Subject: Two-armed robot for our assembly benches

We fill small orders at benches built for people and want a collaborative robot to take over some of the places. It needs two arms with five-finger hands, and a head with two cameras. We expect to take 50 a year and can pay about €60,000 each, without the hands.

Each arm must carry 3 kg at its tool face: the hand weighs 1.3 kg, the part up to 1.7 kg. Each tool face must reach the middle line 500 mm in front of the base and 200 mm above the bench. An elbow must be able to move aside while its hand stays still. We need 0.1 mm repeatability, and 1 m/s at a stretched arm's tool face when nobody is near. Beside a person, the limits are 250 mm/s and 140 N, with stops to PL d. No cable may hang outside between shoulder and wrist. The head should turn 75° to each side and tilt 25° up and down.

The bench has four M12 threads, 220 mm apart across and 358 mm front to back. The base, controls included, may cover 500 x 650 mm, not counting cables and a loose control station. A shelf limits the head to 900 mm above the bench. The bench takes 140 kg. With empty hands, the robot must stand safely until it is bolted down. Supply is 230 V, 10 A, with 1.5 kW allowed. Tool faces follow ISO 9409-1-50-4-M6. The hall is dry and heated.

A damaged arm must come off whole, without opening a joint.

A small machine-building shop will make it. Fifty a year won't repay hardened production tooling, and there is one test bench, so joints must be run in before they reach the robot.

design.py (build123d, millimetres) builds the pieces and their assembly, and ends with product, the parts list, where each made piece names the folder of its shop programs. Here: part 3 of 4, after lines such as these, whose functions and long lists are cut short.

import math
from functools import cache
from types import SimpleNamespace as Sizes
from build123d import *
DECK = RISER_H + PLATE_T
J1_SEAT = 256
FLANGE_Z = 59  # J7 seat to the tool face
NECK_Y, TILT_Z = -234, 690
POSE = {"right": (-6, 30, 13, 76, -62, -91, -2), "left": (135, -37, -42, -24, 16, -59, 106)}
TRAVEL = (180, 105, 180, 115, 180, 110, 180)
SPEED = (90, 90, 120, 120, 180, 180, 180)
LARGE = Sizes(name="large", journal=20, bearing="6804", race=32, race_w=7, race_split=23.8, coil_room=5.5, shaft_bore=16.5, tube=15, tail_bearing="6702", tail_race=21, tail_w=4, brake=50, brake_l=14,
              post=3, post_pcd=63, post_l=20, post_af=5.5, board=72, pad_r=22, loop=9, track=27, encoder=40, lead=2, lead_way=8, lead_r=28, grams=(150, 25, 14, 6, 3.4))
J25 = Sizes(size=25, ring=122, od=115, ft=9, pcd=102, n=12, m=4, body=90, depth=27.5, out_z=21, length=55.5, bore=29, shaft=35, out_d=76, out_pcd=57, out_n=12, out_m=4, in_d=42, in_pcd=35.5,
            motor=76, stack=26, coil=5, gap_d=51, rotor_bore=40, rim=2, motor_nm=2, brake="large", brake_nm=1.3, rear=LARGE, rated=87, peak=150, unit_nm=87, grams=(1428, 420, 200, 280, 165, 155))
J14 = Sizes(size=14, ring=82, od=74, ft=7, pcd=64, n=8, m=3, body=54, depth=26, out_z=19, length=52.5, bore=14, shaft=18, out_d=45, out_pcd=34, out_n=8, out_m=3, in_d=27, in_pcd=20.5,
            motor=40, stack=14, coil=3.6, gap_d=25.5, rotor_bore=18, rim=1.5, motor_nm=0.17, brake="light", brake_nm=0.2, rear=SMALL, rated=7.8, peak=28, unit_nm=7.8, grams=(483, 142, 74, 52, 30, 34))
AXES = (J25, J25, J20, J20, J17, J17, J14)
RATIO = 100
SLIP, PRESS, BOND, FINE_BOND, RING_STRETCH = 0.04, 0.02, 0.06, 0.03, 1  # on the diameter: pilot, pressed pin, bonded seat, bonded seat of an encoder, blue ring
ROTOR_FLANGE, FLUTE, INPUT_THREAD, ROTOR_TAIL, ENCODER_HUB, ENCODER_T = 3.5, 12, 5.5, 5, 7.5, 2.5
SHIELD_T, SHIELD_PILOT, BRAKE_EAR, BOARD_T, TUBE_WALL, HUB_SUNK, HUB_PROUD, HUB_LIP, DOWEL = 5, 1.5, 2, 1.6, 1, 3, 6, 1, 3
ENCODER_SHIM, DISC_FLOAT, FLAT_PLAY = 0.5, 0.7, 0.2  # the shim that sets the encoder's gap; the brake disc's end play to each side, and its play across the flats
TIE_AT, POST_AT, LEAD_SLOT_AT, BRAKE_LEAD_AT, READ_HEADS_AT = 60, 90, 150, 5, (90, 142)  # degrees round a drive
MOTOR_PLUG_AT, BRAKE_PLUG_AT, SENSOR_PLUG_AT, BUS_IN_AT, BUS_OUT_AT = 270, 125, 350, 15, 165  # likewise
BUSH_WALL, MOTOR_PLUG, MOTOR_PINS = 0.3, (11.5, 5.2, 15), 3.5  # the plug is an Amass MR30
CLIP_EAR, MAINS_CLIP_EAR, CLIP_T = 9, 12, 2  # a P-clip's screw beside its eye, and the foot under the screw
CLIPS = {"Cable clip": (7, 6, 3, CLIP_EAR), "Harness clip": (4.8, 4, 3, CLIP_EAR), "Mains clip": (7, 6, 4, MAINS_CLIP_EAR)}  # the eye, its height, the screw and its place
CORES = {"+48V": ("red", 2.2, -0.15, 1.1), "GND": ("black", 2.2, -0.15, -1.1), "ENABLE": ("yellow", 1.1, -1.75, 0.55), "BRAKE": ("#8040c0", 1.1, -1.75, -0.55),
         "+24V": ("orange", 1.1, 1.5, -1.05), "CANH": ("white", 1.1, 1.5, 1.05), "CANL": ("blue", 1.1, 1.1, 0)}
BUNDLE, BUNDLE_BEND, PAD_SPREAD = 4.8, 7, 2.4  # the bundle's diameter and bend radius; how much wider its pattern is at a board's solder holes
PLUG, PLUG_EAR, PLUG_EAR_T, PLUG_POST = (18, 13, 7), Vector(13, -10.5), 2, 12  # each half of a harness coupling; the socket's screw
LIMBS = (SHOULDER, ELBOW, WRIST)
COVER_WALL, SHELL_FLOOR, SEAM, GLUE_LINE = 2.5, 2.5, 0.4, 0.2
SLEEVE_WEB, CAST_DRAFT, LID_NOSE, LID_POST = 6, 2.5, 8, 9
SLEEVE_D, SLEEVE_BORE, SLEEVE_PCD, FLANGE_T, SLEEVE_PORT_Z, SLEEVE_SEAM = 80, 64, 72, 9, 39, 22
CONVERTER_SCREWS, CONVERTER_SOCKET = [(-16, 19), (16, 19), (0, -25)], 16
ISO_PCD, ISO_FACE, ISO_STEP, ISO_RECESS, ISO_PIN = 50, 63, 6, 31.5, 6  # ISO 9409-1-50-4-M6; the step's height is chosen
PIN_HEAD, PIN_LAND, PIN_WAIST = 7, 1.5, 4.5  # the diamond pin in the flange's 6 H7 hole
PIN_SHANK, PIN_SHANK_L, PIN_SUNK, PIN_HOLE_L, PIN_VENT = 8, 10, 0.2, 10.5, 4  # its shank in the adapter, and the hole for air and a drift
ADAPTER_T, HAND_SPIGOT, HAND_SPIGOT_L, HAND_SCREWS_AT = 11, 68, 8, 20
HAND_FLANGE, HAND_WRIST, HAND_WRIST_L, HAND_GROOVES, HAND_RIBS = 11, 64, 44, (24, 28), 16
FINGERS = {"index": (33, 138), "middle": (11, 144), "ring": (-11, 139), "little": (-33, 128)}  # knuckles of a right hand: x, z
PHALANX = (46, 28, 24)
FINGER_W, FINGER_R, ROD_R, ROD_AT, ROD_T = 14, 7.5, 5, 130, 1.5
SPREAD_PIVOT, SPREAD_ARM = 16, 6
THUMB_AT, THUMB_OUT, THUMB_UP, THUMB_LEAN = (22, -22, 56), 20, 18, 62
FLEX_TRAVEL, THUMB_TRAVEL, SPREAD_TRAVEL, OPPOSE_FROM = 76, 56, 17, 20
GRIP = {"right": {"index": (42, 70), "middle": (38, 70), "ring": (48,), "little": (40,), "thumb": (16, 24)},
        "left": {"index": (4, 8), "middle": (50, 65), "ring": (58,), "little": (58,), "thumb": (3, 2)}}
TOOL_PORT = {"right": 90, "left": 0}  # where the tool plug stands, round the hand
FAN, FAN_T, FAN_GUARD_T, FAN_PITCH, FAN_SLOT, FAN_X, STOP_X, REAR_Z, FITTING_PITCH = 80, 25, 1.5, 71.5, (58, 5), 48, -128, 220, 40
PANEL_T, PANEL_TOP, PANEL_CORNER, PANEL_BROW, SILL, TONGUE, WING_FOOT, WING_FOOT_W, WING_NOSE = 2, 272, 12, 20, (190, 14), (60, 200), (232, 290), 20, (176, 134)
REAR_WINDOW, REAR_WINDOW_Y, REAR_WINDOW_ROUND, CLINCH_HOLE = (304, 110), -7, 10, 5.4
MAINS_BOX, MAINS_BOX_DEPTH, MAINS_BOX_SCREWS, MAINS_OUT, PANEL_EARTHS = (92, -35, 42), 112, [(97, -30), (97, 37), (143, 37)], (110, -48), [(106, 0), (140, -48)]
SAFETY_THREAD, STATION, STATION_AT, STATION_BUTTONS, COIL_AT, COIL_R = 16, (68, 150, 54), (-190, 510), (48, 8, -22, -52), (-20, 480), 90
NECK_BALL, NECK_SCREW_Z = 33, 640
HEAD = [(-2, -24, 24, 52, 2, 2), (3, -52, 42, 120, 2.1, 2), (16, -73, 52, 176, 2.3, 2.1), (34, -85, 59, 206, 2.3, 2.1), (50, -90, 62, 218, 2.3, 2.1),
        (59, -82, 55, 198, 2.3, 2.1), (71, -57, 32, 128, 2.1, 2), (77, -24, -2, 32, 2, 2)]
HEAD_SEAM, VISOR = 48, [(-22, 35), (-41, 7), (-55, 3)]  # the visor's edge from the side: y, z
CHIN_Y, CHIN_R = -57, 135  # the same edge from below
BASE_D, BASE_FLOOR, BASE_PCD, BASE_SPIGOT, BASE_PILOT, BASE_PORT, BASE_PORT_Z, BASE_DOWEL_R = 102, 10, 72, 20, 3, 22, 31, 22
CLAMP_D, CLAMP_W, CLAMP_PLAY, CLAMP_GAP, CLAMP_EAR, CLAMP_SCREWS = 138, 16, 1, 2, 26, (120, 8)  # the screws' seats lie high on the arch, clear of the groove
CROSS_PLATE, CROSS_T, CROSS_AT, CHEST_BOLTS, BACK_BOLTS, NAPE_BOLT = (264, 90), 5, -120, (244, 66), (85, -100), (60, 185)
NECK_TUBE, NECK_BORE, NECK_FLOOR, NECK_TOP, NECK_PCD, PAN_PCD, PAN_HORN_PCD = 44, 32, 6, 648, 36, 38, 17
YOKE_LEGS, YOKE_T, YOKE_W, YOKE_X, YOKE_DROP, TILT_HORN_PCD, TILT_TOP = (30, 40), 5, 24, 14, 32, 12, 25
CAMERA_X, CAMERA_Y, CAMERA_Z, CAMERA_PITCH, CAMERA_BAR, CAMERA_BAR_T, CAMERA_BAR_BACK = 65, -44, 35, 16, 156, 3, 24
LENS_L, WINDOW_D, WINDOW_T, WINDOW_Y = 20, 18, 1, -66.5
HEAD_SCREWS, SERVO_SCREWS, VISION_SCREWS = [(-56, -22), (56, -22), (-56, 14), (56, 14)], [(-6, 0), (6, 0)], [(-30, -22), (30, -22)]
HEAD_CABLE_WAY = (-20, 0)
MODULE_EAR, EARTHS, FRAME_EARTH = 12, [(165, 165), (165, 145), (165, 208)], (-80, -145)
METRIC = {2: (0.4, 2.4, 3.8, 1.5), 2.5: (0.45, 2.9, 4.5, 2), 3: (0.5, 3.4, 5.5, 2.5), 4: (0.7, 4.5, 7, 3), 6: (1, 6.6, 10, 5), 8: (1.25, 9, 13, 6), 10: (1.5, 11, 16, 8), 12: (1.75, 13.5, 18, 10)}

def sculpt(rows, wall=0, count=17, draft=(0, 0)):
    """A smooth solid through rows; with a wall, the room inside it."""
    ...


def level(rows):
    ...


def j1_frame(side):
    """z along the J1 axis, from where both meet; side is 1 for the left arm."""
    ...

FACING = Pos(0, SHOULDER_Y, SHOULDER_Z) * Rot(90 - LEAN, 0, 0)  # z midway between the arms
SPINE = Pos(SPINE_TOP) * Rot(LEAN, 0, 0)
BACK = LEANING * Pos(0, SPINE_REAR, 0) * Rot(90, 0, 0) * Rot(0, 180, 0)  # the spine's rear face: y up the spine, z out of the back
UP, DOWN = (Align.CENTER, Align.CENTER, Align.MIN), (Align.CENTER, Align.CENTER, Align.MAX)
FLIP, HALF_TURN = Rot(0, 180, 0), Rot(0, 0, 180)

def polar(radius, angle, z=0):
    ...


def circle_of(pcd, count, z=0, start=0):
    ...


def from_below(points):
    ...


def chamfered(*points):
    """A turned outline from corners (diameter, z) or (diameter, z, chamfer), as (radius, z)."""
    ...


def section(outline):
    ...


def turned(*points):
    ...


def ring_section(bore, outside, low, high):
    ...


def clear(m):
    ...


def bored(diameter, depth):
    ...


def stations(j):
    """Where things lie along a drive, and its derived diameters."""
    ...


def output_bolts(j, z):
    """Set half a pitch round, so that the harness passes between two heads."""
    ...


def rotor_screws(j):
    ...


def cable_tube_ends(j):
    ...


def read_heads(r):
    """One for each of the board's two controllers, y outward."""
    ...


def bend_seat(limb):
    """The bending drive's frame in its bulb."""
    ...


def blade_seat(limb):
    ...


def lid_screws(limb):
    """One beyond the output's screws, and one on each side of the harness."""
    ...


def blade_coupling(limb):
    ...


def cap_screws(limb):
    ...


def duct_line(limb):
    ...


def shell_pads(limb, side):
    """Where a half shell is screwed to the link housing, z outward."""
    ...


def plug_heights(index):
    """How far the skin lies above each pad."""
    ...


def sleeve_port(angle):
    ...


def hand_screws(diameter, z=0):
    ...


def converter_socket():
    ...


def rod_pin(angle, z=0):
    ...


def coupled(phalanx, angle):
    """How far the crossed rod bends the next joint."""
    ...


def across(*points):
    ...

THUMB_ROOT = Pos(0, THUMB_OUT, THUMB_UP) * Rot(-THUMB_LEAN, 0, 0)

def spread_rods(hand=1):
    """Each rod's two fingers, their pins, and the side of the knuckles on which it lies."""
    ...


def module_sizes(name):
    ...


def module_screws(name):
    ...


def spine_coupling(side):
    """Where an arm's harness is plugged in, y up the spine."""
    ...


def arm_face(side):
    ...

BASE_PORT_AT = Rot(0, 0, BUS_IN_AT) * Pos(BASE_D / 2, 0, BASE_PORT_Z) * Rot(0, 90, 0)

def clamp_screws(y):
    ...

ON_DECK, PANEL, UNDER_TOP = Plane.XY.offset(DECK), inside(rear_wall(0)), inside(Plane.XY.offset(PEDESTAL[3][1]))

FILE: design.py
def make_tilt_yoke():
    """A length of angle with its heel at the origin: one leg on the pan servo's horn, the other on the tilt servo's."""
    with BuildPart() as yoke:
        with BuildSketch(Plane.XZ):
            Rectangle(YOKE_LEGS[0], YOKE_T, align=Align.MIN)
            Rectangle(YOKE_T, YOKE_LEGS[1], align=Align.MIN)
        extrude(amount=YOKE_W / 2, both=True)
        with Locations((YOKE_X + YOKE_T, 0, YOKE_T)):
            bored(8, YOKE_T)
            with PolarLocations(PAN_HORN_PCD / 2, 4, 45):
                bored(clear(2.5), YOKE_T)
        with Locations(*across((YOKE_T, 0, YOKE_DROP))):
            with PolarLocations(TILT_HORN_PCD / 2, 4, 45):
                bored(clear(2), YOKE_T)
    return yoke.part


def camera_screws():
    return [Vector(side * CAMERA_X + k * CAMERA_PITCH / 2, CAMERA_Y + CAMERA_BAR_T, CAMERA_Z) for side in (1, -1) for k in (1, -1)]


def make_camera_bar():
    t, top = CAMERA_BAR_T, CAMERA_Z + 8
    with BuildPart() as bar:
        with BuildSketch(Plane.YZ) as side:
            Polygon((CAMERA_Y, TILT_TOP), (CAMERA_BAR_BACK, TILT_TOP), (CAMERA_BAR_BACK, TILT_TOP + t), (CAMERA_Y + t, TILT_TOP + t), (CAMERA_Y + t, top), (CAMERA_Y, top), align=None)
            fillet(side.vertices().sort_by_distance((CAMERA_Y, TILT_TOP))[0], 2 * t)
            fillet(side.vertices().sort_by_distance((CAMERA_Y + t, TILT_TOP + t))[0], t)
        extrude(amount=CAMERA_BAR / 2, both=True)
        with Locations((0, 0, TILT_TOP + t)):
            for spots, diameter in ((HEAD_SCREWS + SERVO_SCREWS, clear(3)), (VISION_SCREWS, 2.5), ([HEAD_CABLE_WAY], 10)):
                with Locations(*spots):
                    bored(diameter, t)
        with Locations(*[Pos(p) * Rot(-90, 0, 0) for p in camera_screws()]):
            bored(clear(2), t)
    return bar.part


@cache
def head_shell():
    with BuildPart() as hollow:
        add(sculpt(level(HEAD), COVER_WALL))
        for z, align in ((TILT_TOP, DOWN), (TILT_TOP + CAMERA_BAR_T, UP)):  # posts
            with Locations(*[(x, y, z) for x, y in HEAD_SCREWS]):
                Cylinder(5, 60, align=align, mode=Mode.SUBTRACT)
    with BuildPart() as shell:
        add(sculpt(level(HEAD)))
        add(hollow.part, mode=Mode.SUBTRACT)
        Sphere(NECK_BALL + 1.2, mode=Mode.SUBTRACT)
        with Locations(*from_below([(x, y, -5) for x, y in HEAD_SCREWS])):
            CounterBoreHole(clear(3) / 2, 3.2, TILT_TOP + 1, TILT_TOP + 6)
        with Locations(*from_below([(x, y, TILT_TOP + CAMERA_BAR_T) for x, y in HEAD_SCREWS])):
            bored(4, 7)
    return shell.part


def head_cap_room():
    with BuildPart() as room:
        with Locations((0, 0, HEAD_SEAM)):
            Box(300, 300, 60, align=UP)
        with Locations(*[(x, y, TILT_TOP + 1) for x, y in HEAD_SCREWS]):
            Cylinder(6, 40, align=UP)
    return room.part


def visor_outline(grow=0):
    with BuildSketch(Plane.YZ) as outline:
        Polygon(*VISOR[::-1], (VISOR[0][0], HEAD_SEAM + 10), (-100, HEAD_SEAM + 10), (-100, VISOR[-1][1]), align=None)
        fillet([outline.vertices().sort_by_distance(corner)[0] for corner in VISOR[:2]], 20)
        if grow:
            offset(amount=grow)
    return outline.sketch


def visor_room(grow=0):
    """Under the chin, where the wall lies nearly level, the seam stands upright, so that neither edge runs out thin."""
    with BuildPart() as room:
        extrude(visor_outline(grow), amount=120, both=True)
        with Locations((0, CHIN_Y + CHIN_R)):
            Cylinder(CHIN_R - grow, TILT_TOP, align=UP, mode=Mode.SUBTRACT)
    return room.part


def make_head_cap():
    with BuildPart() as cap:
        add(head_shell())
        add(head_cap_room(), mode=Mode.INTERSECT)
    return cap.part


def make_head_bowl():
    with BuildPart() as bowl:
        add(head_shell())
        add(head_cap_room(), mode=Mode.SUBTRACT)
        add(visor_room(GLUE_LINE), mode=Mode.SUBTRACT)
    return bowl.part


WINDOW_SEATS = [Pos(side * CAMERA_X, WINDOW_Y, CAMERA_Z) * Rot(90, 0, 0) for side in (1, -1)]


def make_visor():
    """Opaque; each camera looks through a flat window at the bottom of a flared port."""
    with BuildPart() as ports:
        with Locations(*[at * Pos(0, 0, -1) for at in WINDOW_SEATS]):
            Cone(WINDOW_D / 2 + 1.6, WINDOW_D / 2 + 3.6, 16, align=UP)
        add(sculpt(level(HEAD), COVER_WALL / 2), mode=Mode.INTERSECT)
    with BuildPart() as visor:
        add(visor_room())
        add(head_cap_room(), mode=Mode.SUBTRACT)
        split(bisect_by=Plane.XY.offset(HEAD_SEAM - GLUE_LINE), keep=Keep.BOTTOM)
        add(head_shell(), mode=Mode.INTERSECT)
        add(ports.part)
        for at in WINDOW_SEATS:
            add(at * turned((0, -1), (WINDOW_D + 5, -1), (WINDOW_D + 5, 2, 0.5), (0, 2)))
            add(at * turned((0, -1.5), (WINDOW_D - 3, -1.5), (WINDOW_D - 3, 0), (WINDOW_D + 0.3, 0), (WINDOW_D + 0.3, 2.5), (WINDOW_D + 4, 16), (0, 16)), mode=Mode.SUBTRACT)
    return visor.part


def make_camera_window():
    with BuildPart() as window:
        Cylinder(WINDOW_D / 2, WINDOW_T, align=UP)
    return window.part


# ================================================================ bought parts of body and head
def make_pan_servo():
    with BuildPart() as case:
        revolve(section(chamfered((8, -46), (NECK_BORE - 0.1, -46, 0.5), (NECK_BORE - 0.1, 0), (NECK_TUBE, 0), (NECK_TUBE, 3), (24.1, 3), (24.1, -3), (8, -3))), Axis.Z)
        with PolarLocations(PAN_PCD / 2, 4, 45):
            Hole(clear(2.5) / 2)
    return case.part


def make_pan_horn():
    top = TILT_Z - YOKE_DROP - NECK_TOP
    with BuildPart() as horn:
        revolve(ring_section(8, 24, -2.9, top), Axis.Z)
        with Locations(*circle_of(PAN_HORN_PCD, 4, top, 45)):
            bored(2.5, 6)
    return horn.part


def make_tilt_servo():
    with BuildPart() as case:
        with Locations((0, 0, TILT_TOP)):
            Box(26, 20, 34, align=DOWN)
            fillet(case.edges().filter_by(Axis.X), 2)
            with Locations(*SERVO_SCREWS):
                bored(3, 7)
        with Locations(*across((13, 0, 0))):
            bored(16.1, 5)
    return case.part

def make_tilt_horn():
    with BuildPart() as horn:
        Cylinder(8, YOKE_X - 8.1, align=DOWN)
        with PolarLocations(TILT_HORN_PCD / 2, 4, 45):
            bored(2, 5)
    return horn.part


def make_camera():
    with BuildPart() as camera:
        Box(22, 20, 8, align=UP)
        revolve(section(chamfered((0, 8), (14, 8), (14, LENS_L, 0.5), (10, LENS_L), (9, LENS_L - 1), (0, LENS_L - 1))), Axis.Z)
        with Locations(*from_below(circle_of(CAMERA_PITCH, 2))):
            bored(2, 5)
    return camera.part


def make_vision_board():
    with BuildPart() as board:
        with Locations((0, VISION_SCREWS[0][1])):
            Box(70, 28, BOARD_T, align=UP)
            Box(22, 22, 8, align=UP)
        with Locations(*VISION_SCREWS):
            Hole(clear(2.5) / 2)
    return board.part


def make_module(name):
    x, y, length, width, height = module_sizes(name)[:5]
    with BuildPart() as module:
        Box(length, width, height, align=UP)
        chamfer(module.edges().group_by(Axis.Z)[-1], 2)
        with Locations(*[p - Vector(x, y) for p in module_screws(name)]):
            Box(MODULE_EAR, MODULE_EAR, 2, align=UP)
            Hole(clear(4) / 2)
    return module.part


def make_earth_lock_washer():
    with BuildPart() as washer:
        revolve(ring_section(4.3, 8, 0, 0.6), Axis.Z)
    return washer.part


def make_earth_lug():
    with BuildPart() as lug:
        with BuildSketch():
            with Locations((0, 4)):
                SlotCenterToCenter(8, 8, rotation=90)
            Circle(2.15, mode=Mode.SUBTRACT)
        extrude(amount=0.8)
        with Locations(Pos(0, 12, 2.25) * Rot(90, 0, 0)):
            Cylinder(2.2, 8)
    return lug.part


def make_cable_bush(hole):
    length = min(hole / 2 + 1, 7.5)
    with BuildPart() as bush:
        revolve(section(chamfered((hole - 1.5, -length), (hole + 0.3, -length, 0.3), (hole + 0.3, 0), (hole + 2.5, 0), (hole + 2.5, 0.8), (hole - 1.5, 0.8, 0.5))), Axis.Z)
    return bush.part


def make_grommet(hole):
    """Grips the harness, so that no twist reaches its solder joints."""
    with BuildPart() as grommet:
        revolve(section(chamfered((BUNDLE, -0.8), (hole + 0.8, -0.8, 0.4), (hole + 0.8, 0), (hole, 0), (hole, BOARD_T), (hole + 2, BOARD_T), (hole + 2, BOARD_T + 0.8),
                                  (BUNDLE, BOARD_T + 0.8, 0.5))), Axis.Z)
    return grommet.part


def make_cable_clip(name):
    """Holds cables that run along y."""
    eye, height, m, ear = CLIPS[name]
    with BuildPart() as clip:
        with BuildSketch(Plane.XZ):
            Rectangle(ear + m + 0.5, CLIP_T, align=Align.MIN)
            Rectangle(eye + 1, height, align=(Align.CENTER, Align.MIN))
            with Locations((0, height)):
                Circle(eye / 2 + 1)
                Circle(eye / 2, mode=Mode.SUBTRACT)
        extrude(amount=m + 0.5, both=True)
        with Locations((ear, 0)):
            Hole(clear(m) / 2)
    return clip.part


def make_fan():
    with BuildPart() as fan:
        with BuildSketch():
            RectangleRounded(FAN, FAN, 4)
            Circle(FAN / 2 - 2, mode=Mode.SUBTRACT)
            Circle(16)
            with PolarLocations(27, 7):
                Rectangle(26, 6, rotation=15)
            with GridLocations(FAN_PITCH, FAN_PITCH, 2, 2):
                Circle(clear(4) / 2, mode=Mode.SUBTRACT)
        extrude(amount=-FAN_T)
    return fan.part


def make_fan_guard():
    with BuildPart() as guard:
        with BuildSketch():
            RectangleRounded(FAN, FAN, 4)
            for radius in range(FAN // 2 - 2, 12, -6):
                Circle(radius, mode=Mode.SUBTRACT)
                Circle(radius - 4.5)
            with PolarLocations(0, 2, 45, 180):
                Rectangle(FAN, 2)
            with GridLocations(FAN_PITCH, FAN_PITCH, 2, 2):
                Circle(clear(4) / 2, mode=Mode.SUBTRACT)
        extrude(amount=-FAN_GUARD_T)
    return guard.part


def make_clinch_nut():
    with BuildPart() as nut:
        revolve(section(chamfered((4, -0.9), (CLINCH_HOLE, -0.9), (CLINCH_HOLE, 0), (7.9, 0), (7.9, 2), (4, 2))), Axis.Z)
    return nut.part


def make_stop_button():
    with BuildPart() as button:
        revolve(section(chamfered((0, -40), (20, -40), (20, -14), (22, -14), (22, 0), (29, 0), (29, 8), (20, 8), (20, 16), (40, 16), (40, 28, 5), (0, 28))), Axis.Z)
    return button.part


def make_control_station():
    """Beside its stop: the reset button, a key selector for the 14 joints, and the brake release button"""
    with BuildPart() as station:
        Box(*STATION, align=UP)
        fillet(station.edges().filter_by(Axis.Z), 8)
        with Locations(*[(0, y, STATION[2]) for y in STATION_BUTTONS[1:]]):
            Cylinder(13, 8, align=UP)
            Cylinder(10, 10, align=UP)
        with Locations((0, STATION_BUTTONS[2], STATION[2])):
            Box(3, 18, 26, align=UP)
        with Locations((0, STATION_BUTTONS[0], STATION[2])):
            bored(22, 42)
    return station.part


def make_main_switch():
    with BuildPart() as switch:
        revolve(section(chamfered((0, -24), (18, -24), (18, -14), (20, -14), (20, 0), (25, 0), (25, 2.5, 1), (16, 2.5), (16, 5, 1), (0, 5))), Axis.Z)
    return switch.part


def make_fuse_holder():
    with BuildPart() as holder:
        revolve(section(chamfered((0, -38), (12, -38), (12, -14), (16, -14), (16, 0), (20, 0), (20, 3, 0.5), (14, 3), (14, 9, 1), (0, 9))), Axis.Z)
    return holder.part


def make_lock_nut():
    with BuildPart() as nut:
        with BuildSketch():
            RegularPolygon(3.5, 6, major_radius=False)
        extrude(amount=3.2)
        Cylinder(3.2, 5, align=UP)
        Hole(2)
    return nut.part


def make_panel_nut(thread):
    with BuildPart() as nut:
        with BuildSketch():
            RegularPolygon(thread / 2 + 2.5, 6, major_radius=False)
            Circle(thread / 2, mode=Mode.SUBTRACT)
        extrude(amount=-4)
    return nut.part


def make_socket(thread):
    with BuildPart() as socket:
        revolve(section(chamfered((0, -14), (thread, -14), (thread, 0), (thread + 6, 0), (thread + 6, 3), (thread - 2, 3), (thread - 2, 11), (0, 11))), Axis.Z)
    return socket.part


def make_plug(thread):
    with BuildPart() as plug:
        revolve(section(chamfered((0, 11), (thread - 2, 11), (thread - 2, 4), (thread + 3, 4), (thread + 3, 16, 1), (thread - 1, 16), (thread - 1, 30), (10, 40), (0, 40))), Axis.Z)
    return plug.part


def make_screw(m, length):
    with BuildPart() as screw:
        revolve(section(chamfered((0, -length), (m, -length), (m, 0), (METRIC[m][2], 0), (METRIC[m][2], m), (0, m))), Axis.Z)
        with BuildSketch(Plane.XY.offset(m)):
            RegularPolygon(METRIC[m][3] / 2, 6, major_radius=False)
        extrude(amount=-0.55 * m, mode=Mode.SUBTRACT)
    return screw.part


def make_button_screw():
    """ISO 7380 M4x10"""
    with BuildPart() as screw:
        revolve(section(chamfered((0, -10), (4, -10), (4, 0), (7.6, 0), (7.6, 0.4), (6.9, 0.9), (3.4, 2.2), (0, 2.2))), Axis.Z)
        with BuildSketch(Plane.XY.offset(2.2)):
            RegularPolygon(1.25, 6, major_radius=False)
        extrude(amount=-1.5, mode=Mode.SUBTRACT)
    return screw.part


def make_dowel(diameter, length):
    with BuildPart() as dowel:
        revolve(section(chamfered((0, 0), (diameter, 0, 0.3), (diameter, length, 0.3), (0, length))), Axis.Z)
    return dowel.part


def make_diamond_pin():
    """Its head is relieved along the flange's radius: it clocks the hand, and leaves the centring to the spigot. Its shank is shut in between flange and adapter."""
    head = ISO_PIN - SLIP / 2
    land = Vector(PIN_LAND / 2, math.sqrt(head ** 2 - PIN_LAND ** 2) / 2)
    with BuildPart() as pin:
        revolve(section(chamfered((0, -PIN_HEAD), (head, -PIN_HEAD, 0.5), (head, 0), (PIN_SHANK, 0), (PIN_SHANK, PIN_SHANK_L, 0.5), (0, PIN_SHANK_L))), Axis.Z)
        with BuildSketch():
            with PolarLocations(0, 2):
                Polygon((PIN_WAIST / 2, 0), (land.X, -land.Y), (head, -land.Y), (head, land.Y), land, align=None)
        extrude(amount=-PIN_HEAD, mode=Mode.SUBTRACT)
    return pin.part


def make_insert(m, length):
    with BuildPart() as insert:
        revolve(ring_section(m, m + 1, -length, 0), Axis.Z)
    return insert.part


# ================================================================ where each copy lies, what holds it, and when it goes in
places, pieces, bodies = {}, {}, {"base": []}
joins, joints, couples, loops, drives, tools, cables, order = [], [], [], [], [], [], [], []
WORLD, X, Y, Z = Location(), Vector(1, 0, 0), Vector(0, 1, 0), Vector(0, 0, 1)
WHITE, BLUE, AL, TWIN = "white paint", "#1c2266", "aluminium 6061-T6", ("red", "black")


def point(frame, at=(0, 0, 0)):
    return (frame * Pos(at)).position


def way(frame, along=Z):
    return (point(frame, along) - frame.position).normalized()


def made(name, material, finish):
    pieces[name] = {"folder": name.lower().replace(" ", "_"), "material": material, "finish": finish}
    return name


def bought(name, what, material, finish, grams, threads=()):
    pieces[name] = {"bought": what, "material": material, "finish": finish, "grams": grams, **({"threads": list(threads)} if threads else {})}
    return name


def standard(name, what):
    pieces[name] = {"bought": what}
    return name


def thread(m, start, run, male=False, pitch=None):
    return {"male": male, "d": m, "pitch": pitch or METRIC[m][0], "from": Vector(start), "to": Vector(start) + run}


def copy(piece, frame, body):
    places.setdefault(piece, []).append(frame)
    bodies.setdefault(body, []).append(f"{piece}-{len(places[piece])}")
    return bodies[body][-1]


def fit(steps, piece, frame, body, along=Z, travel=40, join=None):
    name = copy(piece, frame, body)
    steps.append({"put": [name], "from": way(frame, along), "travel": travel} if steps else {"put": [name]})
    if join:
        joins.append([name, *join])
    return name


def fit_all(steps, piece, frames, body, travel):
    names = [copy(piece, frame, body) for frame in frames]
    steps.append({"put": names, "from": way(frames[0]), "travel": travel})
    return names


def screw(steps, m, length, frame, spots, body, turn=WORLD, sunk=1):
    """Screws that clamp metal to metal are set with threadlocker, earth screws excepted; those of the reducers are class 12.9."""
    return fit_all(steps, standard(f"Screw M{m}x{length}", f"ISO4762 M{m}x{length}"), [frame * Pos(p) * turn for p in spots], body, length + sunk)


def inserts(steps, m, frames, body, hosts):
    """Knurled, and melted in rather than pressed"""
    for name, host in zip(fit_all(steps, standard(f"Insert M{m}", f"INSERT M{m}x{2 * m - 1}"), frames, body, 2 * m), hosts):
        joins.append([name, host, "press"])


def cable_bush(steps, hole, frame, body, host):
    fit(steps, bought(f"Cable bush {hole}", f"push-in cable bush, hole {hole}", "TPE", "black rubber", hole / 40), frame, body, Z, hole, (host, "press"))


def button_screws(steps, frames):
    fit_all(steps, standard("Button screw M4x10", "ISO7380 M4x10"), frames, "base", 11)


def coupling(steps, frame, body, m, length, reach=None):
    """Plug and socket are mated in the hand, laid down, and held by one screw; reach: the way to them from outside."""
    what = "keyed in-line connector with latch and cord grips, 2 poles 20 A and 5 poles 3 A"
    pair = [copy(bought(f"Harness {half}", what, "PBT", "black plastic", 3), frame, body) for half in ("socket", "plug")]
    steps.append({"put": pair, "path": [way(frame) * 15, reach]} if reach else {"put": pair, "from": way(frame), "travel": 15})
    screw(steps, m, length, frame, [PLUG_EAR + Z * PLUG_EAR_T], body)


def clip_piece(name):
    return bought(name, f"screwed P-clip {CLIPS[name][0]}, for M{CLIPS[name][2]}", "PA6", "white plastic", 0.4)


def cable_clip(steps, name, frame, body, m=3):
    fit(steps, clip_piece(name), frame, body, Z, 5)
    screw(steps, m, 6, frame, [(CLIP_EAR, 0, CLIP_T)], body)


def earth_lug(steps, frame):
    fit(steps, bought("Earth lock washer", "serrated lock washer DIN 6798 A4.3", "spring steel", "zinc steel", 0.2), frame, "base", Z, 10)
    fit(steps, bought("Earth lug", "ring terminal M4, 2.5 mm2", "copper", "tin", 1.2), frame * Pos(0, 0, 0.6), "base", Z, 10)


def fit_group(steps, name, group, along, travel):
    steps += [{"group": name, "steps": group}, {"put": [f"@{name}"], "from": along, "travel": travel}]


def hinge(name, on, moves, frame, axis=Z, span=None):
    joints.append({"name": name, "type": "hinge", "on": on, "moves": moves, "at": frame.position, "axis": way(frame, axis), **({"range": list(span)} if span else {})})


def via(body, frame, at, along):
    return [body, point(frame, at), way(frame, along)]


def wire(d, *through, finish="black rubber"):
    cables.append({"d": d, "finish": finish, "through": list(through)})


def leads(d, colours, *through, beside=Vector(3, 5, 8), pins=None):
    """Single wires that run side by side, and spread at their end to the pitch of a plug's pins."""
    pitches = [1.05 * d] * (len(through) - 1) + [pins or 1.05 * d]
    for k, colour in enumerate(colours):
        place = k - (len(colours) - 1) / 2
        wire(d, *[[body, at + along.cross(beside).normalized() * place * pitch, along] for (body, at, along), pitch in zip(through, pitches)], finish=f"{colour} plastic")


def loose_wire(d, start, *rest, colour=None):
    """A cable on the base, from one end through some points to the other."""
    spots = [start[1], *map(Vector, rest[:-1]), rest[-1][1]]
    between = [via("base", WORLD, b, (b - a).normalized() + (c - b).normalized()) for a, b, c in zip(spots, spots[1:], spots[2:])]
    wire(d, start, *between, rest[-1], finish=f"{colour} plastic" if colour else "black rubber")


def harness(beside, *through, spread=PAD_SPREAD):
    """The seven cores along one way; they start spread out, in a board's solder holes or a terminal, with the power cores along beside."""
    runs, last = {net: [] for net in CORES}, through[0][2]
    for body, at, along in through:
        beside = (beside - (last + along) * (beside.dot(along) / (1 + last.dot(along)))).normalized()
        for net, (_, _, u, v) in CORES.items():
            runs[net].append([body, at + (along.cross(beside) * u + beside * v) * spread, along])
        last, spread = along, 1
    for net, (colour, d, _, _) in CORES.items():
        wire(d, *runs[net], finish=f"{colour} plastic")


def pigtail(j, frame, case, angle, *onward):
    """From the solder holes at that angle on a drive's board."""
    harness(way(frame, polar(1, angle + 90)), via(case, frame, polar(j.rear.pad_r, angle, stations(j).board - BOARD_T), -Z), *onward)


def through_drive(j, frame, case, output, angle, *onward):
    """In a loop behind the board, through its grommet, and out through the cable tube."""
    r, back = j.rear, stations(j).board - BOARD_T
    pigtail(j, frame, case, angle, via(case, frame, polar(r.pad_r / 2, angle, back - r.loop), polar(-1, angle)), via(case, frame, (0, 0, back), Z),
            via(output, frame, (0, 0, j.out_z + HUB_PROUD), Z), *onward)


def into(body, frame, end):
    """Into a coupling's plug (1) or socket (-1)."""
    return via(body, frame, (0, end * PLUG[1], PLUG[2] / 2), Y * -end)


def in_clip(name, body, frame, sense=1):
    """Through a clip's eye, along its y (1) or against it (-1)."""
    return [via(body, frame, (0, sense * y, CLIPS[name][1]), Y * sense) for y in (-4.5, 4.5)]


def lay_drive_leads(j, frame, case):
    """Motor, thermistor and brake leads each lie a third of a turn round the brake: slack to plug them in with the board held 25 mm off."""
    s, r = stations(j), j.rear

    def axial(radius, angle, drop, aside=0):
        return via(case, frame, polar(radius, angle, s.brake - drop) + polar(aside, angle + 90), -Z)

    def round_brake(d, drop, first, last):
        angles = (first, (first + last) / 2, last)
        return [via(case, frame, polar((r.brake + d) / 2 + 0.25, angle, s.brake - drop), polar(last - first, angle + 90)) for angle in angles]

    def arc(length):
        return math.degrees(2 * length / r.brake)

    winding, board, ring = s.brake - (s.stack - j.stack - j.coil), s.brake - s.board, r.lead_r + 1.5
    pitch, plug, top = 1.05 * r.lead, frame * Rot(0, 0, MOTOR_PLUG_AT), board - MOTOR_PLUG[2]
    for k, (colour, out, pin) in enumerate((("brown", -1, 1), ("grey", 0, -1), ("black", 1, 0))):
        aside, drop, crest = (1 - k) * pitch, 3 * r.lead + k * pitch, 0.6 * r.lead
        wire(r.lead, axial(s.lead_r - 0.6, LEAD_SLOT_AT, winding, aside), axial((r.brake + r.lead) / 2 + 0.25, LEAD_SLOT_AT, 0, aside),
             *round_brake(r.lead, drop, LEAD_SLOT_AT + arc(4 * r.lead), POST_AT + 126),
             via(case, plug, (ring + out * pitch, -MOTOR_PINS * (pin < 1) - top, s.brake - crest), Y), axial(ring, MOTOR_PLUG_AT, top, pin * MOTOR_PINS), finish=f"{colour} plastic")
    for k in (0, 1):
        wire(0.6, axial(s.lead_r + 0.6, LEAD_SLOT_AT, winding, 0.7 * k), axial(r.lead_r + 1, LEAD_SLOT_AT, 0, 0.7 * k), *round_brake(0.6, 3 + 0.7 * k, BRAKE_PLUG_AT, BRAKE_LEAD_AT),
             axial(ring, SENSOR_PLUG_AT, 9, k - 0.5), axial(ring, SENSOR_PLUG_AT, board, k - 0.5), finish="white plastic")
        wire(1.2, axial(r.lead_r + 1, BRAKE_LEAD_AT, BRAKE_EAR, 1 - 2 * k), *round_brake(1.2, 5.8 + 1.4 * k, BRAKE_LEAD_AT + arc(10), BRAKE_PLUG_AT - arc(8)),
             axial(ring, BRAKE_PLUG_AT, 13, 1 - 2 * k), axial(ring, BRAKE_PLUG_AT, board, 1 - 2 * k), finish=f"{TWIN[k]} plastic")


def lay_drive(steps, arm, axis, frame, case, output):
    """One drive cartridge, built and tested aside with both its pigtails, and screwed into its link, with its blue ring; it is changed as a whole."""
    j, name = AXES[axis], f"{arm} J{axis + 1}"
    s, r, n, rotor, group = stations(j), j.rear, j.size, f"{name} rotor", []
    sense, angle = -1 if axis % 2 else 1, POSE[arm][axis]  # a bending drive rides on the link that it moves
    turned_to = frame * Rot(0, 0, sense * angle)
    unit = f"strain wave reducer, hollow unit {n}, {RATIO} to 1, {j.unit_nm} N m, bore {j.bore}, gap seals on the input, with sealed crossed roller bearing"
    motor = f"frameless torque motor {j.motor} x {j.stack}, bore {j.rotor_bore}, {j.motor_nm} N m, 48 V, with thermistor"
    brake = f"spring-applied brake {j.brake_nm} N m, 24 V, thin, hollow, {r.brake} x {r.brake_l}, hub bore {r.journal - 0.5} H7 with two flats, floating"
    housing = copy(bought(f"Reducer housing {n}", unit, "alloy steel", "grey steel", j.grams[0], [thread(3, p, Z * 11) for p in circle_of(s.tie_pcd, 3, -j.depth, TIE_AT)]), frame, case)
    flange = copy(bought(f"Reducer output {n}", unit, "bearing steel", "bright steel", j.grams[1], [thread(j.out_m, p, Z * -8) for p in output_bolts(j, j.out_z)]), turned_to, output)
    cam = copy(bought(f"Wave generator {n}", unit, "alloy steel", "bright steel", j.grams[2], [thread(3, p, Z * INPUT_THREAD) for p in circle_of(j.in_pcd, 6, s.input_end, 90)]), frame, rotor)
    group.append({"put": [housing, flange, cam]})
    shaft = fit(group, made(f"Rotor shaft {n}", "steel C45", "blackened steel"), frame, rotor, -Z, 15)
    screw(group, 3, 8, frame, rotor_screws(j), rotor, FLIP, 50)
    magnets = fit(group, bought(f"Motor rotor {n}", motor, "steel ring with neodymium magnets", "nickel", j.grams[5]), frame, rotor, -Z, 55, (shaft, "glue"))
    can = fit(group, made(f"Motor housing {n}", AL, "aluminium"), frame, case, -Z, 65)
    stator = fit(group, bought(f"Motor stator {n}", motor, "laminated silicon steel, copper", "copper", j.grams[3] + j.grams[4]), frame, case, -Z, 60, (can, "glue"))
    races = [copy(standard(f"Bearing {r.bearing} {part} ring", f"BEARING {r.bearing}"), frame * Pos(0, 0, s.bearing), body) for part, body in (("inner", rotor), ("outer", case))]
    group.append({"put": races, "from": way(frame, -Z), "travel": 35})
    shield = fit(group, made(f"End shield {n}", AL, "aluminium"), frame, case, -Z, 35, (races[1], "glue"))
    fit(group, bought(f"Lead bush {n}", f"self-adhesive insulating strip {SHIELD_T} x {BUSH_WALL}, cut to length", "silicone rubber", "white rubber", 0.1), frame, case, -Z, 10, (shield, "glue"))
    screw(group, 3, 5 * math.ceil((4.5 - j.depth - s.brake) / 5), frame, circle_of(s.tie_pcd, 3, s.brake, TIE_AT), case, FLIP)
    coil = copy(bought(f"Brake body {j.brake}", brake, "mild steel S235", "zinc steel", r.grams[0]), frame * Pos(0, 0, s.brake), case)
    disc = copy(bought(f"Brake disc {j.brake}", brake, "steel hub with linings", "black linings", r.grams[1]), frame * Pos(0, 0, s.brake), rotor)
    group.append({"put": [coil, disc], "from": way(frame, -Z), "travel": 25})
    joins.append([races[0], shaft, "press"])
    fit_all(group, post_piece(f"Board post {r.name}", r.post, r.post_l), [frame * p for p in from_below(circle_of(r.post_pcd, 3, s.brake - BRAKE_EAR, POST_AT))], case, 20)
    rings = frame * Pos(0, 0, s.encoder)
    fit(group, made(f"Encoder shim {r.name}", "stainless steel 304", "stainless steel"), rings * Pos(0, 0, ENCODER_HUB - ENCODER_SHIM), rotor, -Z, 20)
    carrier = fit(group, made(f"Encoder hub {r.name}", AL, "aluminium"), rings, rotor, -Z, 20, (shaft, "glue"))
    fit(group, bought(f"Motor encoder ring {r.name}", f"magnetic encoder ring {r.encoder}, axial, nonius", "steel", "black", r.grams[2]), rings, rotor, -Z, 10, (carrier, "glue"))
    hub = fit(group, made(f"Output hub {n}", AL, "aluminium"), turned_to, output, Z, 10, (flange, "glue"))  # retaining compound
    tube = fit(group, made(f"Cable tube {n}", "stainless steel 304", "stainless steel"), frame, output, -Z, 135, (hub, "glue"))
    thin = f"shielded thin-section ball bearing {r.tail_bearing}, {r.tube} x {r.tail_race} x {r.tail_w}"
    races = [copy(bought(f"Bearing {r.tail_bearing} {part} ring", thin, "bearing steel", "bright steel", r.grams[4] / 2), rings * Pos(0, 0, -ENCODER_T), body)
             for part, body in (("inner", output), ("outer", rotor))]
    group.append({"put": races, "from": way(frame, -Z), "travel": 12})
    joins.extend([[races[0], tube, "press"], [races[1], carrier, "glue"]])
    fit(group, bought(f"Output encoder ring {r.name}", f"magnetic encoder ring {r.track}, axial, nonius", "steel", "black", r.grams[3]), rings, output, -Z, 10, (tube, "glue"))
    electronics = []
    board = fit(electronics, made(f"Drive board {r.name}", "FR4", "green"), frame * Pos(0, 0, s.board) * FLIP, case)
    for at in read_heads(r):
        fit(electronics, bought("Encoder read head", "magnetic read head for two rings, absolute 19 bit, 3.3 V 0.1 W", "epoxy", "black plastic", 0.2),
            frame * Pos(0, 0, s.board) * at, case, Z, 5, (board, "solder"))
    fit(electronics, bought("Motor connector", "keyed motor plug and upright socket MR30, 3 poles, 15 A, 30 A peak", "PA6", "yellow plastic", 2),
        frame * Pos(polar(r.lead_r + 1.5, MOTOR_PLUG_AT, s.board)), case, Z, 5, (board, "solder"))
    way_in = r.tube - 2 * TUBE_WALL
    fit(electronics, bought(f"Grommet {way_in}", f"rubber strain relief grommet for a {way_in} mm hole, 1.6 mm panel", "rubber", "black rubber", way_in / 50), frame * Pos(0, 0, s.board) * FLIP, case, Z, 5, (board, "snap"))
    fit_group(group, f"{name} board", electronics, way(frame, -Z), 10)
    spots = circle_of(r.post_pcd, 3, s.board - BOARD_T, POST_AT)
    if sense < 0:
        fit(group, post_piece(f"Coupling post {r.name}", r.post, PLUG_POST), frame * Pos(spots.pop(0)) * FLIP, case, Z, 8)
        fit(group, post_piece(f"Board post {r.name}", r.post, r.post_l), frame * Pos(spots.pop(0)) * FLIP, case, Z, 8)
    screw(group, r.post, 6, frame, spots, case, FLIP)
    cable_bush(group, way_in, frame * Pos(0, 0, cable_tube_ends(j)[1] + HUB_LIP), output, tube)
    fit_group(steps, f"{name} drive", group, way(frame), 100)
    screw(steps, j.m, 2 * j.m + 8, frame, circle_of(j.pcd, j.n, j.ft), case)
    fit(steps, made(f"Joint ring {n}", "TPU", f"{BLUE} plastic"), frame, case, Z, 30, (housing, "press"))  # stretched on

    hinge(name, *(case, output)[::sense], frame, Z, (-TRAVEL[axis] - angle, TRAVEL[axis] - angle))
    hinge(rotor, case, rotor, frame)
    couples.append({"follows": rotor, "drive": name, "ratio": -RATIO * sense, "between": [cam, flange], "unit": True})
    drives.append({"joint": name, "by": [stator, magnets], "rated": j.rated, "peak": j.peak, "speed": SPEED[axis], "brake": True})
    lay_drive_leads(j, frame, case)


def post_piece(name, m, length):
    return bought(name, f"hexagon standoff, male and female, M{m} x {length}", "brass", "brass", round(length * m / 16, 1),
                  [thread(m, (0, 0, 0), Z * -6, True), thread(m, (0, 0, length), Z * -min(7, length - 0.5))])


def lay_link(steps, name, piece, frame, body, *seats):
    """Its dowels are pressed in on the bench and slip into the reducers' outputs, so that no pressing loads a bearing."""
    pinned = []
    link = fit(pinned, piece, frame, body)
    for j, seat in seats:
        fit(pinned, standard("Dowel 3x8", "ISO2338 3x8"), seat * Pos(stations(j).dowel + Z * (j.out_z - 4)), body, -Z, 10, (link, "press"))
    fit_group(steps, name, pinned, way(frame), 25)


def output_screws(steps, j, frame, web, body):
    screw(steps, j.out_m, 2 * ((web + 7) // 2), frame, output_bolts(j, j.out_z + web), body)


def lay_shell(steps, index, side, centre, body):
    pads = [centre * pad for pad in shell_pads(LIMBS[index], side)]
    shell = fit(steps, made(f"{LIMBS[index].name} shell {'AB'[side > 0]}", "PA12", WHITE), centre, body, X * side, 60)
    fit_all(steps, standard("Screw M3x10", "ISO4762 M3x10"), [pad * Pos(0, 0, SHELL_FLOOR) for pad in pads], body, 30)
    plug = bought("Hole plug", "blanking plug for a 6.4 hole", "TPE", "white plastic", 0.09)
    joins.extend([name, shell, "press"] for name in fit_all(steps, plug, [pad * Pos(0, 0, z) for pad, z in zip(pads, plug_heights(index))], body, 10))


def bulb_coupling(j):
    """On a post behind a bending drive's board, in the barrel's open end."""
    return Pos(polar(j.rear.post_pcd / 2, POST_AT, stations(j).board - BOARD_T - PLUG_POST)) * FLIP * Rot(0, 0, 90) * Pos(-PLUG_EAR)


def bulb_clip(j):
    """On a taller post beside the coupling; it holds the spare turn of the roll drive's pigtail."""
    return Rot(0, 0, POST_AT + 120) * Pos(j.rear.post_pcd / 2 - CLIP_EAR, 0, stations(j).board - BOARD_T - j.rear.post_l) * Rot(180, 0, 0)


def lay_pigtails(limb, frame, foot, centre, case, neck, bulb):
    """The roll drive's and the bending drive's meet under the lid; the bending drive's other one meets the next roll drive's behind its board."""
    arc, plug, bend, r = duct_line(limb), foot * blade_coupling(limb), centre * bend_seat(limb), limb.bend.rear
    through_drive(limb.roll, frame, case, neck, BUS_OUT_AT, via(neck, foot, (0, BUNDLE_BEND, limb.roll.out_z + HUB_PROUD + BUNDLE_BEND + 1), (0, 1, 0.3)),
                  *[via(neck, foot, arc @ t + Z * lift, arc % t) for t, lift in ((0.1, 1.5), (0.4, 0), (0.7, 0))], into(neck, plug, 1))
    between_heads = [via(neck, foot * blade_seat(limb), (0, y, limb.bend.out_z + limb.web + z), Y) for y, z in ((BUNDLE_BEND + 1, 6.4), (limb.bend.out_pcd / 2, PLUG[2] / 2))]
    through_drive(limb.bend, bend, bulb, neck, BUS_IN_AT, *between_heads, into(neck, plug, -1))
    pigtail(limb.bend, bend, bulb, BUS_OUT_AT, into(bulb, bend * bulb_coupling(limb.bend), -1))
    pads = polar(limb.next.rear.pad_r, BUS_IN_AT, limb.length + stations(limb.next).board - BOARD_T)
    edge = Vector(10, limb.offset + stations(limb.bend).board, r.board / 2 + 3)
    turn = via(bulb, bend * bulb_coupling(limb.bend), (-BUNDLE_BEND, PLUG[1] + BUNDLE_BEND, PLUG[2] / 2 + 1), X)
    # The spare turn lets this plug be led out of the open barrel before the roll drive goes in, also with the bending drive in place.
    back, high, coil = stations(limb.bend).board - BOARD_T, r.post_l + CLIPS["Harness clip"][1], r.post_pcd / 2 - CLIP_EAR
    spare = [via(bulb, bend, polar(coil + out, angle, back - high + low), polar(1, angle + 90, rise)) for angle, out, low, rise in ((10, 2, 1, -0.15), (70, 3, 0, 0), (140, 3, 0, 0), (300, 6, 0, 0))]
    pigtail(limb.next, centre * Pos(0, 0, limb.length), bulb, BUS_IN_AT, via(bulb, centre, pads - (1, 9, 8), -Y), via(bulb, centre, edge, (0, -1, -0.3)),
            via(bulb, centre, edge + (3, -13, -11), (0.3, -0.5, -0.8)), *spare[:3], *in_clip("Harness clip", bulb, bend * bulb_clip(limb.bend), -1), spare[3], turn,
            into(bulb, bend * bulb_coupling(limb.bend), 1))


def lay_arm(arm, side):
    """Built and calibrated aside, put through the chest onto its seat, and clamped from the back."""
    frame, case, port, plug = j1_frame(side) * Pos(0, 0, J1_SEAT), "base", FACING * arm_face(side) * BASE_PORT_AT, SPINE * spine_coupling(side)
    unit, seat = [], FACING * arm_face(side)
    base = fit(unit, made("Arm base", AL, "aluminium"), seat, case)
    cable_bush(unit, BASE_PORT, port, case, base)
    lay_drive(unit, arm, 0, frame, case, f"{arm} link 1")
    pigtail(J25, frame, case, BUS_IN_AT, via(case, frame, polar(LARGE.pad_r + 7, BUS_IN_AT, stations(J25).board - BOARD_T - BUNDLE_BEND), polar(1, BUS_IN_AT)),
            via(case, port, (5, 0, -3), Z), via(case, seat, polar(CLAMP_D / 2 + 12, BUS_IN_AT, BASE_FLOOR + 6), polar(1, BUS_IN_AT, -1)), via(case, plug, (-25 * side, 130, 50), (0.6 * side, -1, -0.3)),
            via(case, plug, (0, 75, 30), (0, -1, -0.4)), into(case, plug, 1))
    for index, limb in enumerate(LIMBS):
        neck, bulb, group = f"{arm} link {2 * index + 1}", f"{arm} link {2 * index + 2}", []
        foot = frame * Rot(0, 0, POSE[arm][2 * index])
        blade, bracket = foot * blade_seat(limb), made(f"{limb.name} bracket", "aluminium A356", WHITE)  # bracket and housing are in temper T6
        lay_link(unit, f"{arm} {bracket.lower()}", bracket, foot, neck, (limb.roll, foot), (limb.bend, blade))
        output_screws(unit, limb.roll, foot, limb.web, neck)
        fit(unit, made(f"{limb.name} throat cap", "PA12", WHITE), foot, neck, Z, 45)
        screw(unit, 3, 10, foot * Pos(0, 0, 4), cap_screws(limb), neck)

        centre = foot * Pos(0, 0, limb.reach) * Rot(0, POSE[arm][2 * index + 1], 0)
        bend, roll = centre * bend_seat(limb), centre * Pos(0, 0, limb.length)
        fit(group, made(f"{limb.name} housing", "aluminium A356", "aluminium"), centre, bulb)
        lay_drive(group, arm, 2 * index + 2, roll, bulb, f"{arm} link {2 * index + 3}")
        lay_drive(group, arm, 2 * index + 1, bend, bulb, neck)
        coupling(group, bend * bulb_coupling(limb.bend), bulb, limb.bend.rear.post, 6)
        cable_clip(group, "Harness clip", bend * bulb_clip(limb.bend), bulb, limb.bend.rear.post)
        inner = 1 if POSE[arm][2 * index + 1] > 0 else -1
        lay_shell(group, index, inner, centre, bulb)
        fit_group(unit, f"{arm} {limb.name.lower()}", group, way(blade, -Z), 20)
        output_screws(unit, limb.bend, blade, limb.web, neck)
        coupling(unit, foot * blade_coupling(limb), neck, 3, 8)
        fit(unit, made(f"{limb.name} lid", "PA12", WHITE), foot, neck, Y, 15)
        screw(unit, 3, 12, blade * Pos(0, 0, 6), lid_screws(limb), neck)
        lay_shell(unit, index, -inner, centre, bulb)
        lay_pigtails(limb, frame, foot, centre, case, neck, bulb)
        frame, case = roll, bulb

    link, wrist = f"{arm} link 7", frame * Rot(0, 0, POSE[arm][6])
    ported = wrist * HALF_TURN
    face = ported * Pos(0, 0, FLANGE_Z)
    lay_link(unit, f"{arm} wrist sleeve", made("Wrist sleeve", AL, "#d6d0b8 anodised aluminium"), wrist, link, (J14, wrist))
    output_screws(unit, J14, wrist, SLEEVE_WEB, link)
    floor = J14.out_z + SLEEVE_WEB
    fit_all(unit, post_piece("Module post", 2.5, 6), [wrist * Pos(x, y, floor) for x, y in CONVERTER_SCREWS], link, 30)
    converter, deck = "tool module with keyed plug: 48 V to 24 V 4 A, current limited, 3 W of loss; CAN to RS-485, two-channel safe button input, bus terminator", wrist * Pos(0, 0, floor + 6)
    fit(unit, bought("Tool converter", converter, "FR4", "green", 25), deck, link, Z, 25)
    screw(unit, 2.5, 6, wrist * Pos(0, 0, floor + 6 + BOARD_T), CONVERTER_SCREWS, link, sunk=18)
    fit(unit, bought("Converter plug", converter, "PBT", "black plastic", 3), deck * converter_socket(), link, Y, 6)
    unit[-1] = {"put": unit[-1]["put"], "path": [way(deck, -Y) * 6, way(deck) * 30]}
    port = [thread(8, (0, 0, 0), Z * -9, True, 1)]
    fit(unit, bought("Tool plug", "M8 panel socket with angled plug, 4 poles, 24 V 4 A", "brass, plastic", "dark grey plastic", 25, port), ported * sleeve_port(0), link, Z, 15)
    fit(unit, bought("Guiding button", "hold-to-run push button M8 x 1, two contacts, 24 V 0.1 A", "stainless steel", "stainless steel", 6, port), ported * sleeve_port(180), link, Z, 15)
    fit(unit, made("Tool flange", AL, "#d6d0b8 anodised aluminium"), face, link, Z, 10)
    screw(unit, 3, 10, face, circle_of(SLEEVE_PCD, 4, -ISO_STEP, 22.5), link)
    pinned, pin = [], bought("Diamond pin", f"diamond locating pin, hardened and ground: head {ISO_PIN} f7 x {PIN_HEAD}, shank {PIN_SHANK} m6 x {PIN_SHANK_L}", "stainless steel", "bright steel", 4.9)
    adapter = fit(pinned, made("Hand adapter", AL, "aluminium"), face, link)
    fit(pinned, pin, face * Pos(ISO_PCD / 2, 0, PIN_SUNK), link, -Z, 20, (adapter, "press"))
    fit_group(unit, f"{arm} hand adapter", pinned, way(face), 10)
    screw(unit, 6, 20, face, circle_of(ISO_PCD, 4, ADAPTER_T, 45), link, sunk=HAND_SPIGOT_L)
    slack = [via(link, deck, *spot) for spot in (((7, -2, 5), (1, -0.4, 0.4)), ((14, -11, 10), -Y), ((6, -18, 10), -X), ((-2, -9, 9), Y))]
    through_drive(J14, frame, case, link, BUS_OUT_AT, *slack, into(link, deck * converter_socket(), 1))
    leads(1.3, (*TWIN, "white", "blue"), via(link, deck, (-20, -17, BOARD_T), Z), via(link, deck, (-19, -11, 12), Y), via(link, deck, (-23, -2, 12), (-1, 0.6, 0)),
          via(link, ported, (SLEEVE_D / 2 - 9, 0, SLEEVE_PORT_Z), X), beside=way(wrist, (0, -1, 2)))
    leads(0.9, 2 * TWIN, via(link, deck, (21, 0, BOARD_T), Z), via(link, wrist, (SLEEVE_D / 2 - 13, 0, SLEEVE_PORT_Z), X), beside=way(wrist, Z - X))
    wire(4, via(link, ported, (SLEEVE_D / 2 + 25, 0, SLEEVE_PORT_Z + 22), Z), via(link, face, (HAND_WRIST / 2 + 6, 0, ADAPTER_T + 13), -X))
    fit_group(order, f"{arm} arm", unit, way(seat), 140)
    ring = Plane(seat.position, x_dir=way(FACING, Y).cross(way(seat)), z_dir=way(seat)).location
    fit(order, made("Arm clamp lower", AL, "aluminium"), ring, "base", Y, 25, (base, "clamp"))
    order[-1]["turn"] = {"at": ring.position, "axis": way(ring), "angle": 180}  # hooked on from above and rolled under
    fit(order, made("Arm clamp upper", AL, "aluminium"), ring, "base", Y, 25, (base, "clamp"))
    fit_all(order, standard("Screw M4x35", "ISO4762 M4x35"), [ring * at for at in clamp_screws(CLAMP_EAR)], "base", 36)  # tightened crosswise to 2 N m, with threadlocker
    coupling(order, plug, "base", 3, 6, way(plug, X * side) * 150)
    lay_hand(arm, -side, face * Pos(0, 0, ADAPTER_T) * Rot(0, 0, -TOOL_PORT[arm]), link)

def lay_hand(arm, hand, frame, link):
    parts = []

    def part(piece, at, body, grams, finish="#dcdcdc anodised aluminium"):
        parts.append(copy(bought(piece, "SCHUNK SVH servo-electric five-finger hand, 9 drives, 24 V 3.5 A", "aluminium", finish, grams), at, body))
        return parts[-1]

    def rod(piece, name, on, to, start, end, normal):
        at = Plane(start, x_dir=end - start, z_dir=normal).location
        part(piece, at, name, 2, "stainless steel")
        hinge(name, on, name, at)
        loops.append({"between": [name, to], "at": end, "axis": normal})

    def drive(name, fixed, moving, rated):
        drives.append({"joint": name, "by": [fixed, moving], "rated": rated, "peak": 2 * rated, "speed": 90})

    def finger(name, at, body, root, angles, travel):
        driven, chain = len(angles), [(at, body, root)]
        for k, (piece, label, grams) in enumerate((("Proximal phalanx", "proximal", 26), ("Middle phalanx", "middle", 14), ("Fingertip", "tip", 7))):
            angles = (*angles, coupled(PHALANX[k - 1], angles[k - 1])) if k >= driven else angles
            at, bone = at * Pos(0, 0, PHALANX[k - 1] if k else 0) * Rot(angles[k], 0, 0), f"{name} {label}"
            chain.append((at, bone, part(piece, at, bone, grams, *["black plastic"] * (k == 2))))
            hinge(bone, chain[k][1], bone, at, X, (-angles[k], travel - angles[k]) if k < driven else None)
            if k < driven:
                drive(bone, chain[k][2], chain[k + 1][2], 0.4 if k else 0.8)
            else:
                flank_x = X * (FINGER_W / 2 + 0.1) * (3 - 2 * k)
                rod(("Long", "Short")[k - 1] + " finger rod", f"{bone} rod", chain[k - 1][1], bone, point(chain[k - 1][0], rod_pin(ROD_AT, PHALANX[0] * (k - 1)) + flank_x),
                    point(at, rod_pin(-ROD_AT) + flank_x), way(at, flank_x))

    part("Hand flange", frame, link, 70, "black anodised aluminium")
    palm = part(f"{arm.title()} palm", frame, link, 890, "#26282a plastic")
    for name, (x, z) in FINGERS.items():
        at, body = frame * Pos(hand * x, 0, z), link if name == "middle" else f"{arm} {name} spread"
        knuckle = part("Knuckle", at, body, 15)
        if name != "middle":
            hinge(body, link, body, at * Pos(0, 0, -SPREAD_PIVOT), Y * hand, (0, SPREAD_TRAVEL) if name == "index" else None)
        if name == "index":
            drive(body, palm, knuckle, 0.4)
        finger(f"{arm} {name}", at, body, knuckle, GRIP[arm][name], FLEX_TRAVEL)
    for piece, (first, second, start, end, side) in zip(("Long spread rod", "Short spread rod"), spread_rods(hand)):
        rod(piece, f"{arm} {second} spread rod", f"{arm} {first} spread", f"{arm} {second} spread", point(frame, start), point(frame, end), way(frame, Y * side))
    (oppose, flex), body = GRIP[arm]["thumb"], f"{arm} thumb opposition"
    at = frame * Pos(hand * THUMB_AT[0], *THUMB_AT[1:]) * Rot(0, 0, -hand * (90 + OPPOSE_FROM + oppose))
    base = part("Thumb base", at, body, 25)
    hinge(body, link, body, at, Z * -hand, (-oppose, THUMB_TRAVEL - oppose))
    drive(body, palm, base, 0.8)
    finger(f"{arm} thumb", at * THUMB_ROOT, body, base, (flex,), THUMB_TRAVEL)
    order.append({"put": parts, "from": way(frame), "travel": 15})
    for at in hand_screws(SLEEVE_D):
        screw(order, 3, 10, frame * at, [(0, 0, -3)], link)
    tools.append({"on": palm, "at": point(frame, (0, -35, 125)), "payload_kg": 1.7})  # 3 kg at the flange, less the hand


EARTH_STUDS = Pos(*EARTHS[0], DECK), Pos(*EARTHS[1], DECK) * HALF_TURN, BACK * Pos(*FRAME_EARTH, CROSS_T) * HALF_TURN, Pos(*EARTHS[2], DECK)
PANEL_STUDS = [PANEL.location * Pos(x, y, PANEL_T) * Rot(0, 0, turn) for (x, y), turn in zip(PANEL_EARTHS, (-90, 180))]
MAINS_CLIP = PANEL.location * Pos(*MAINS_OUT, PANEL_T)
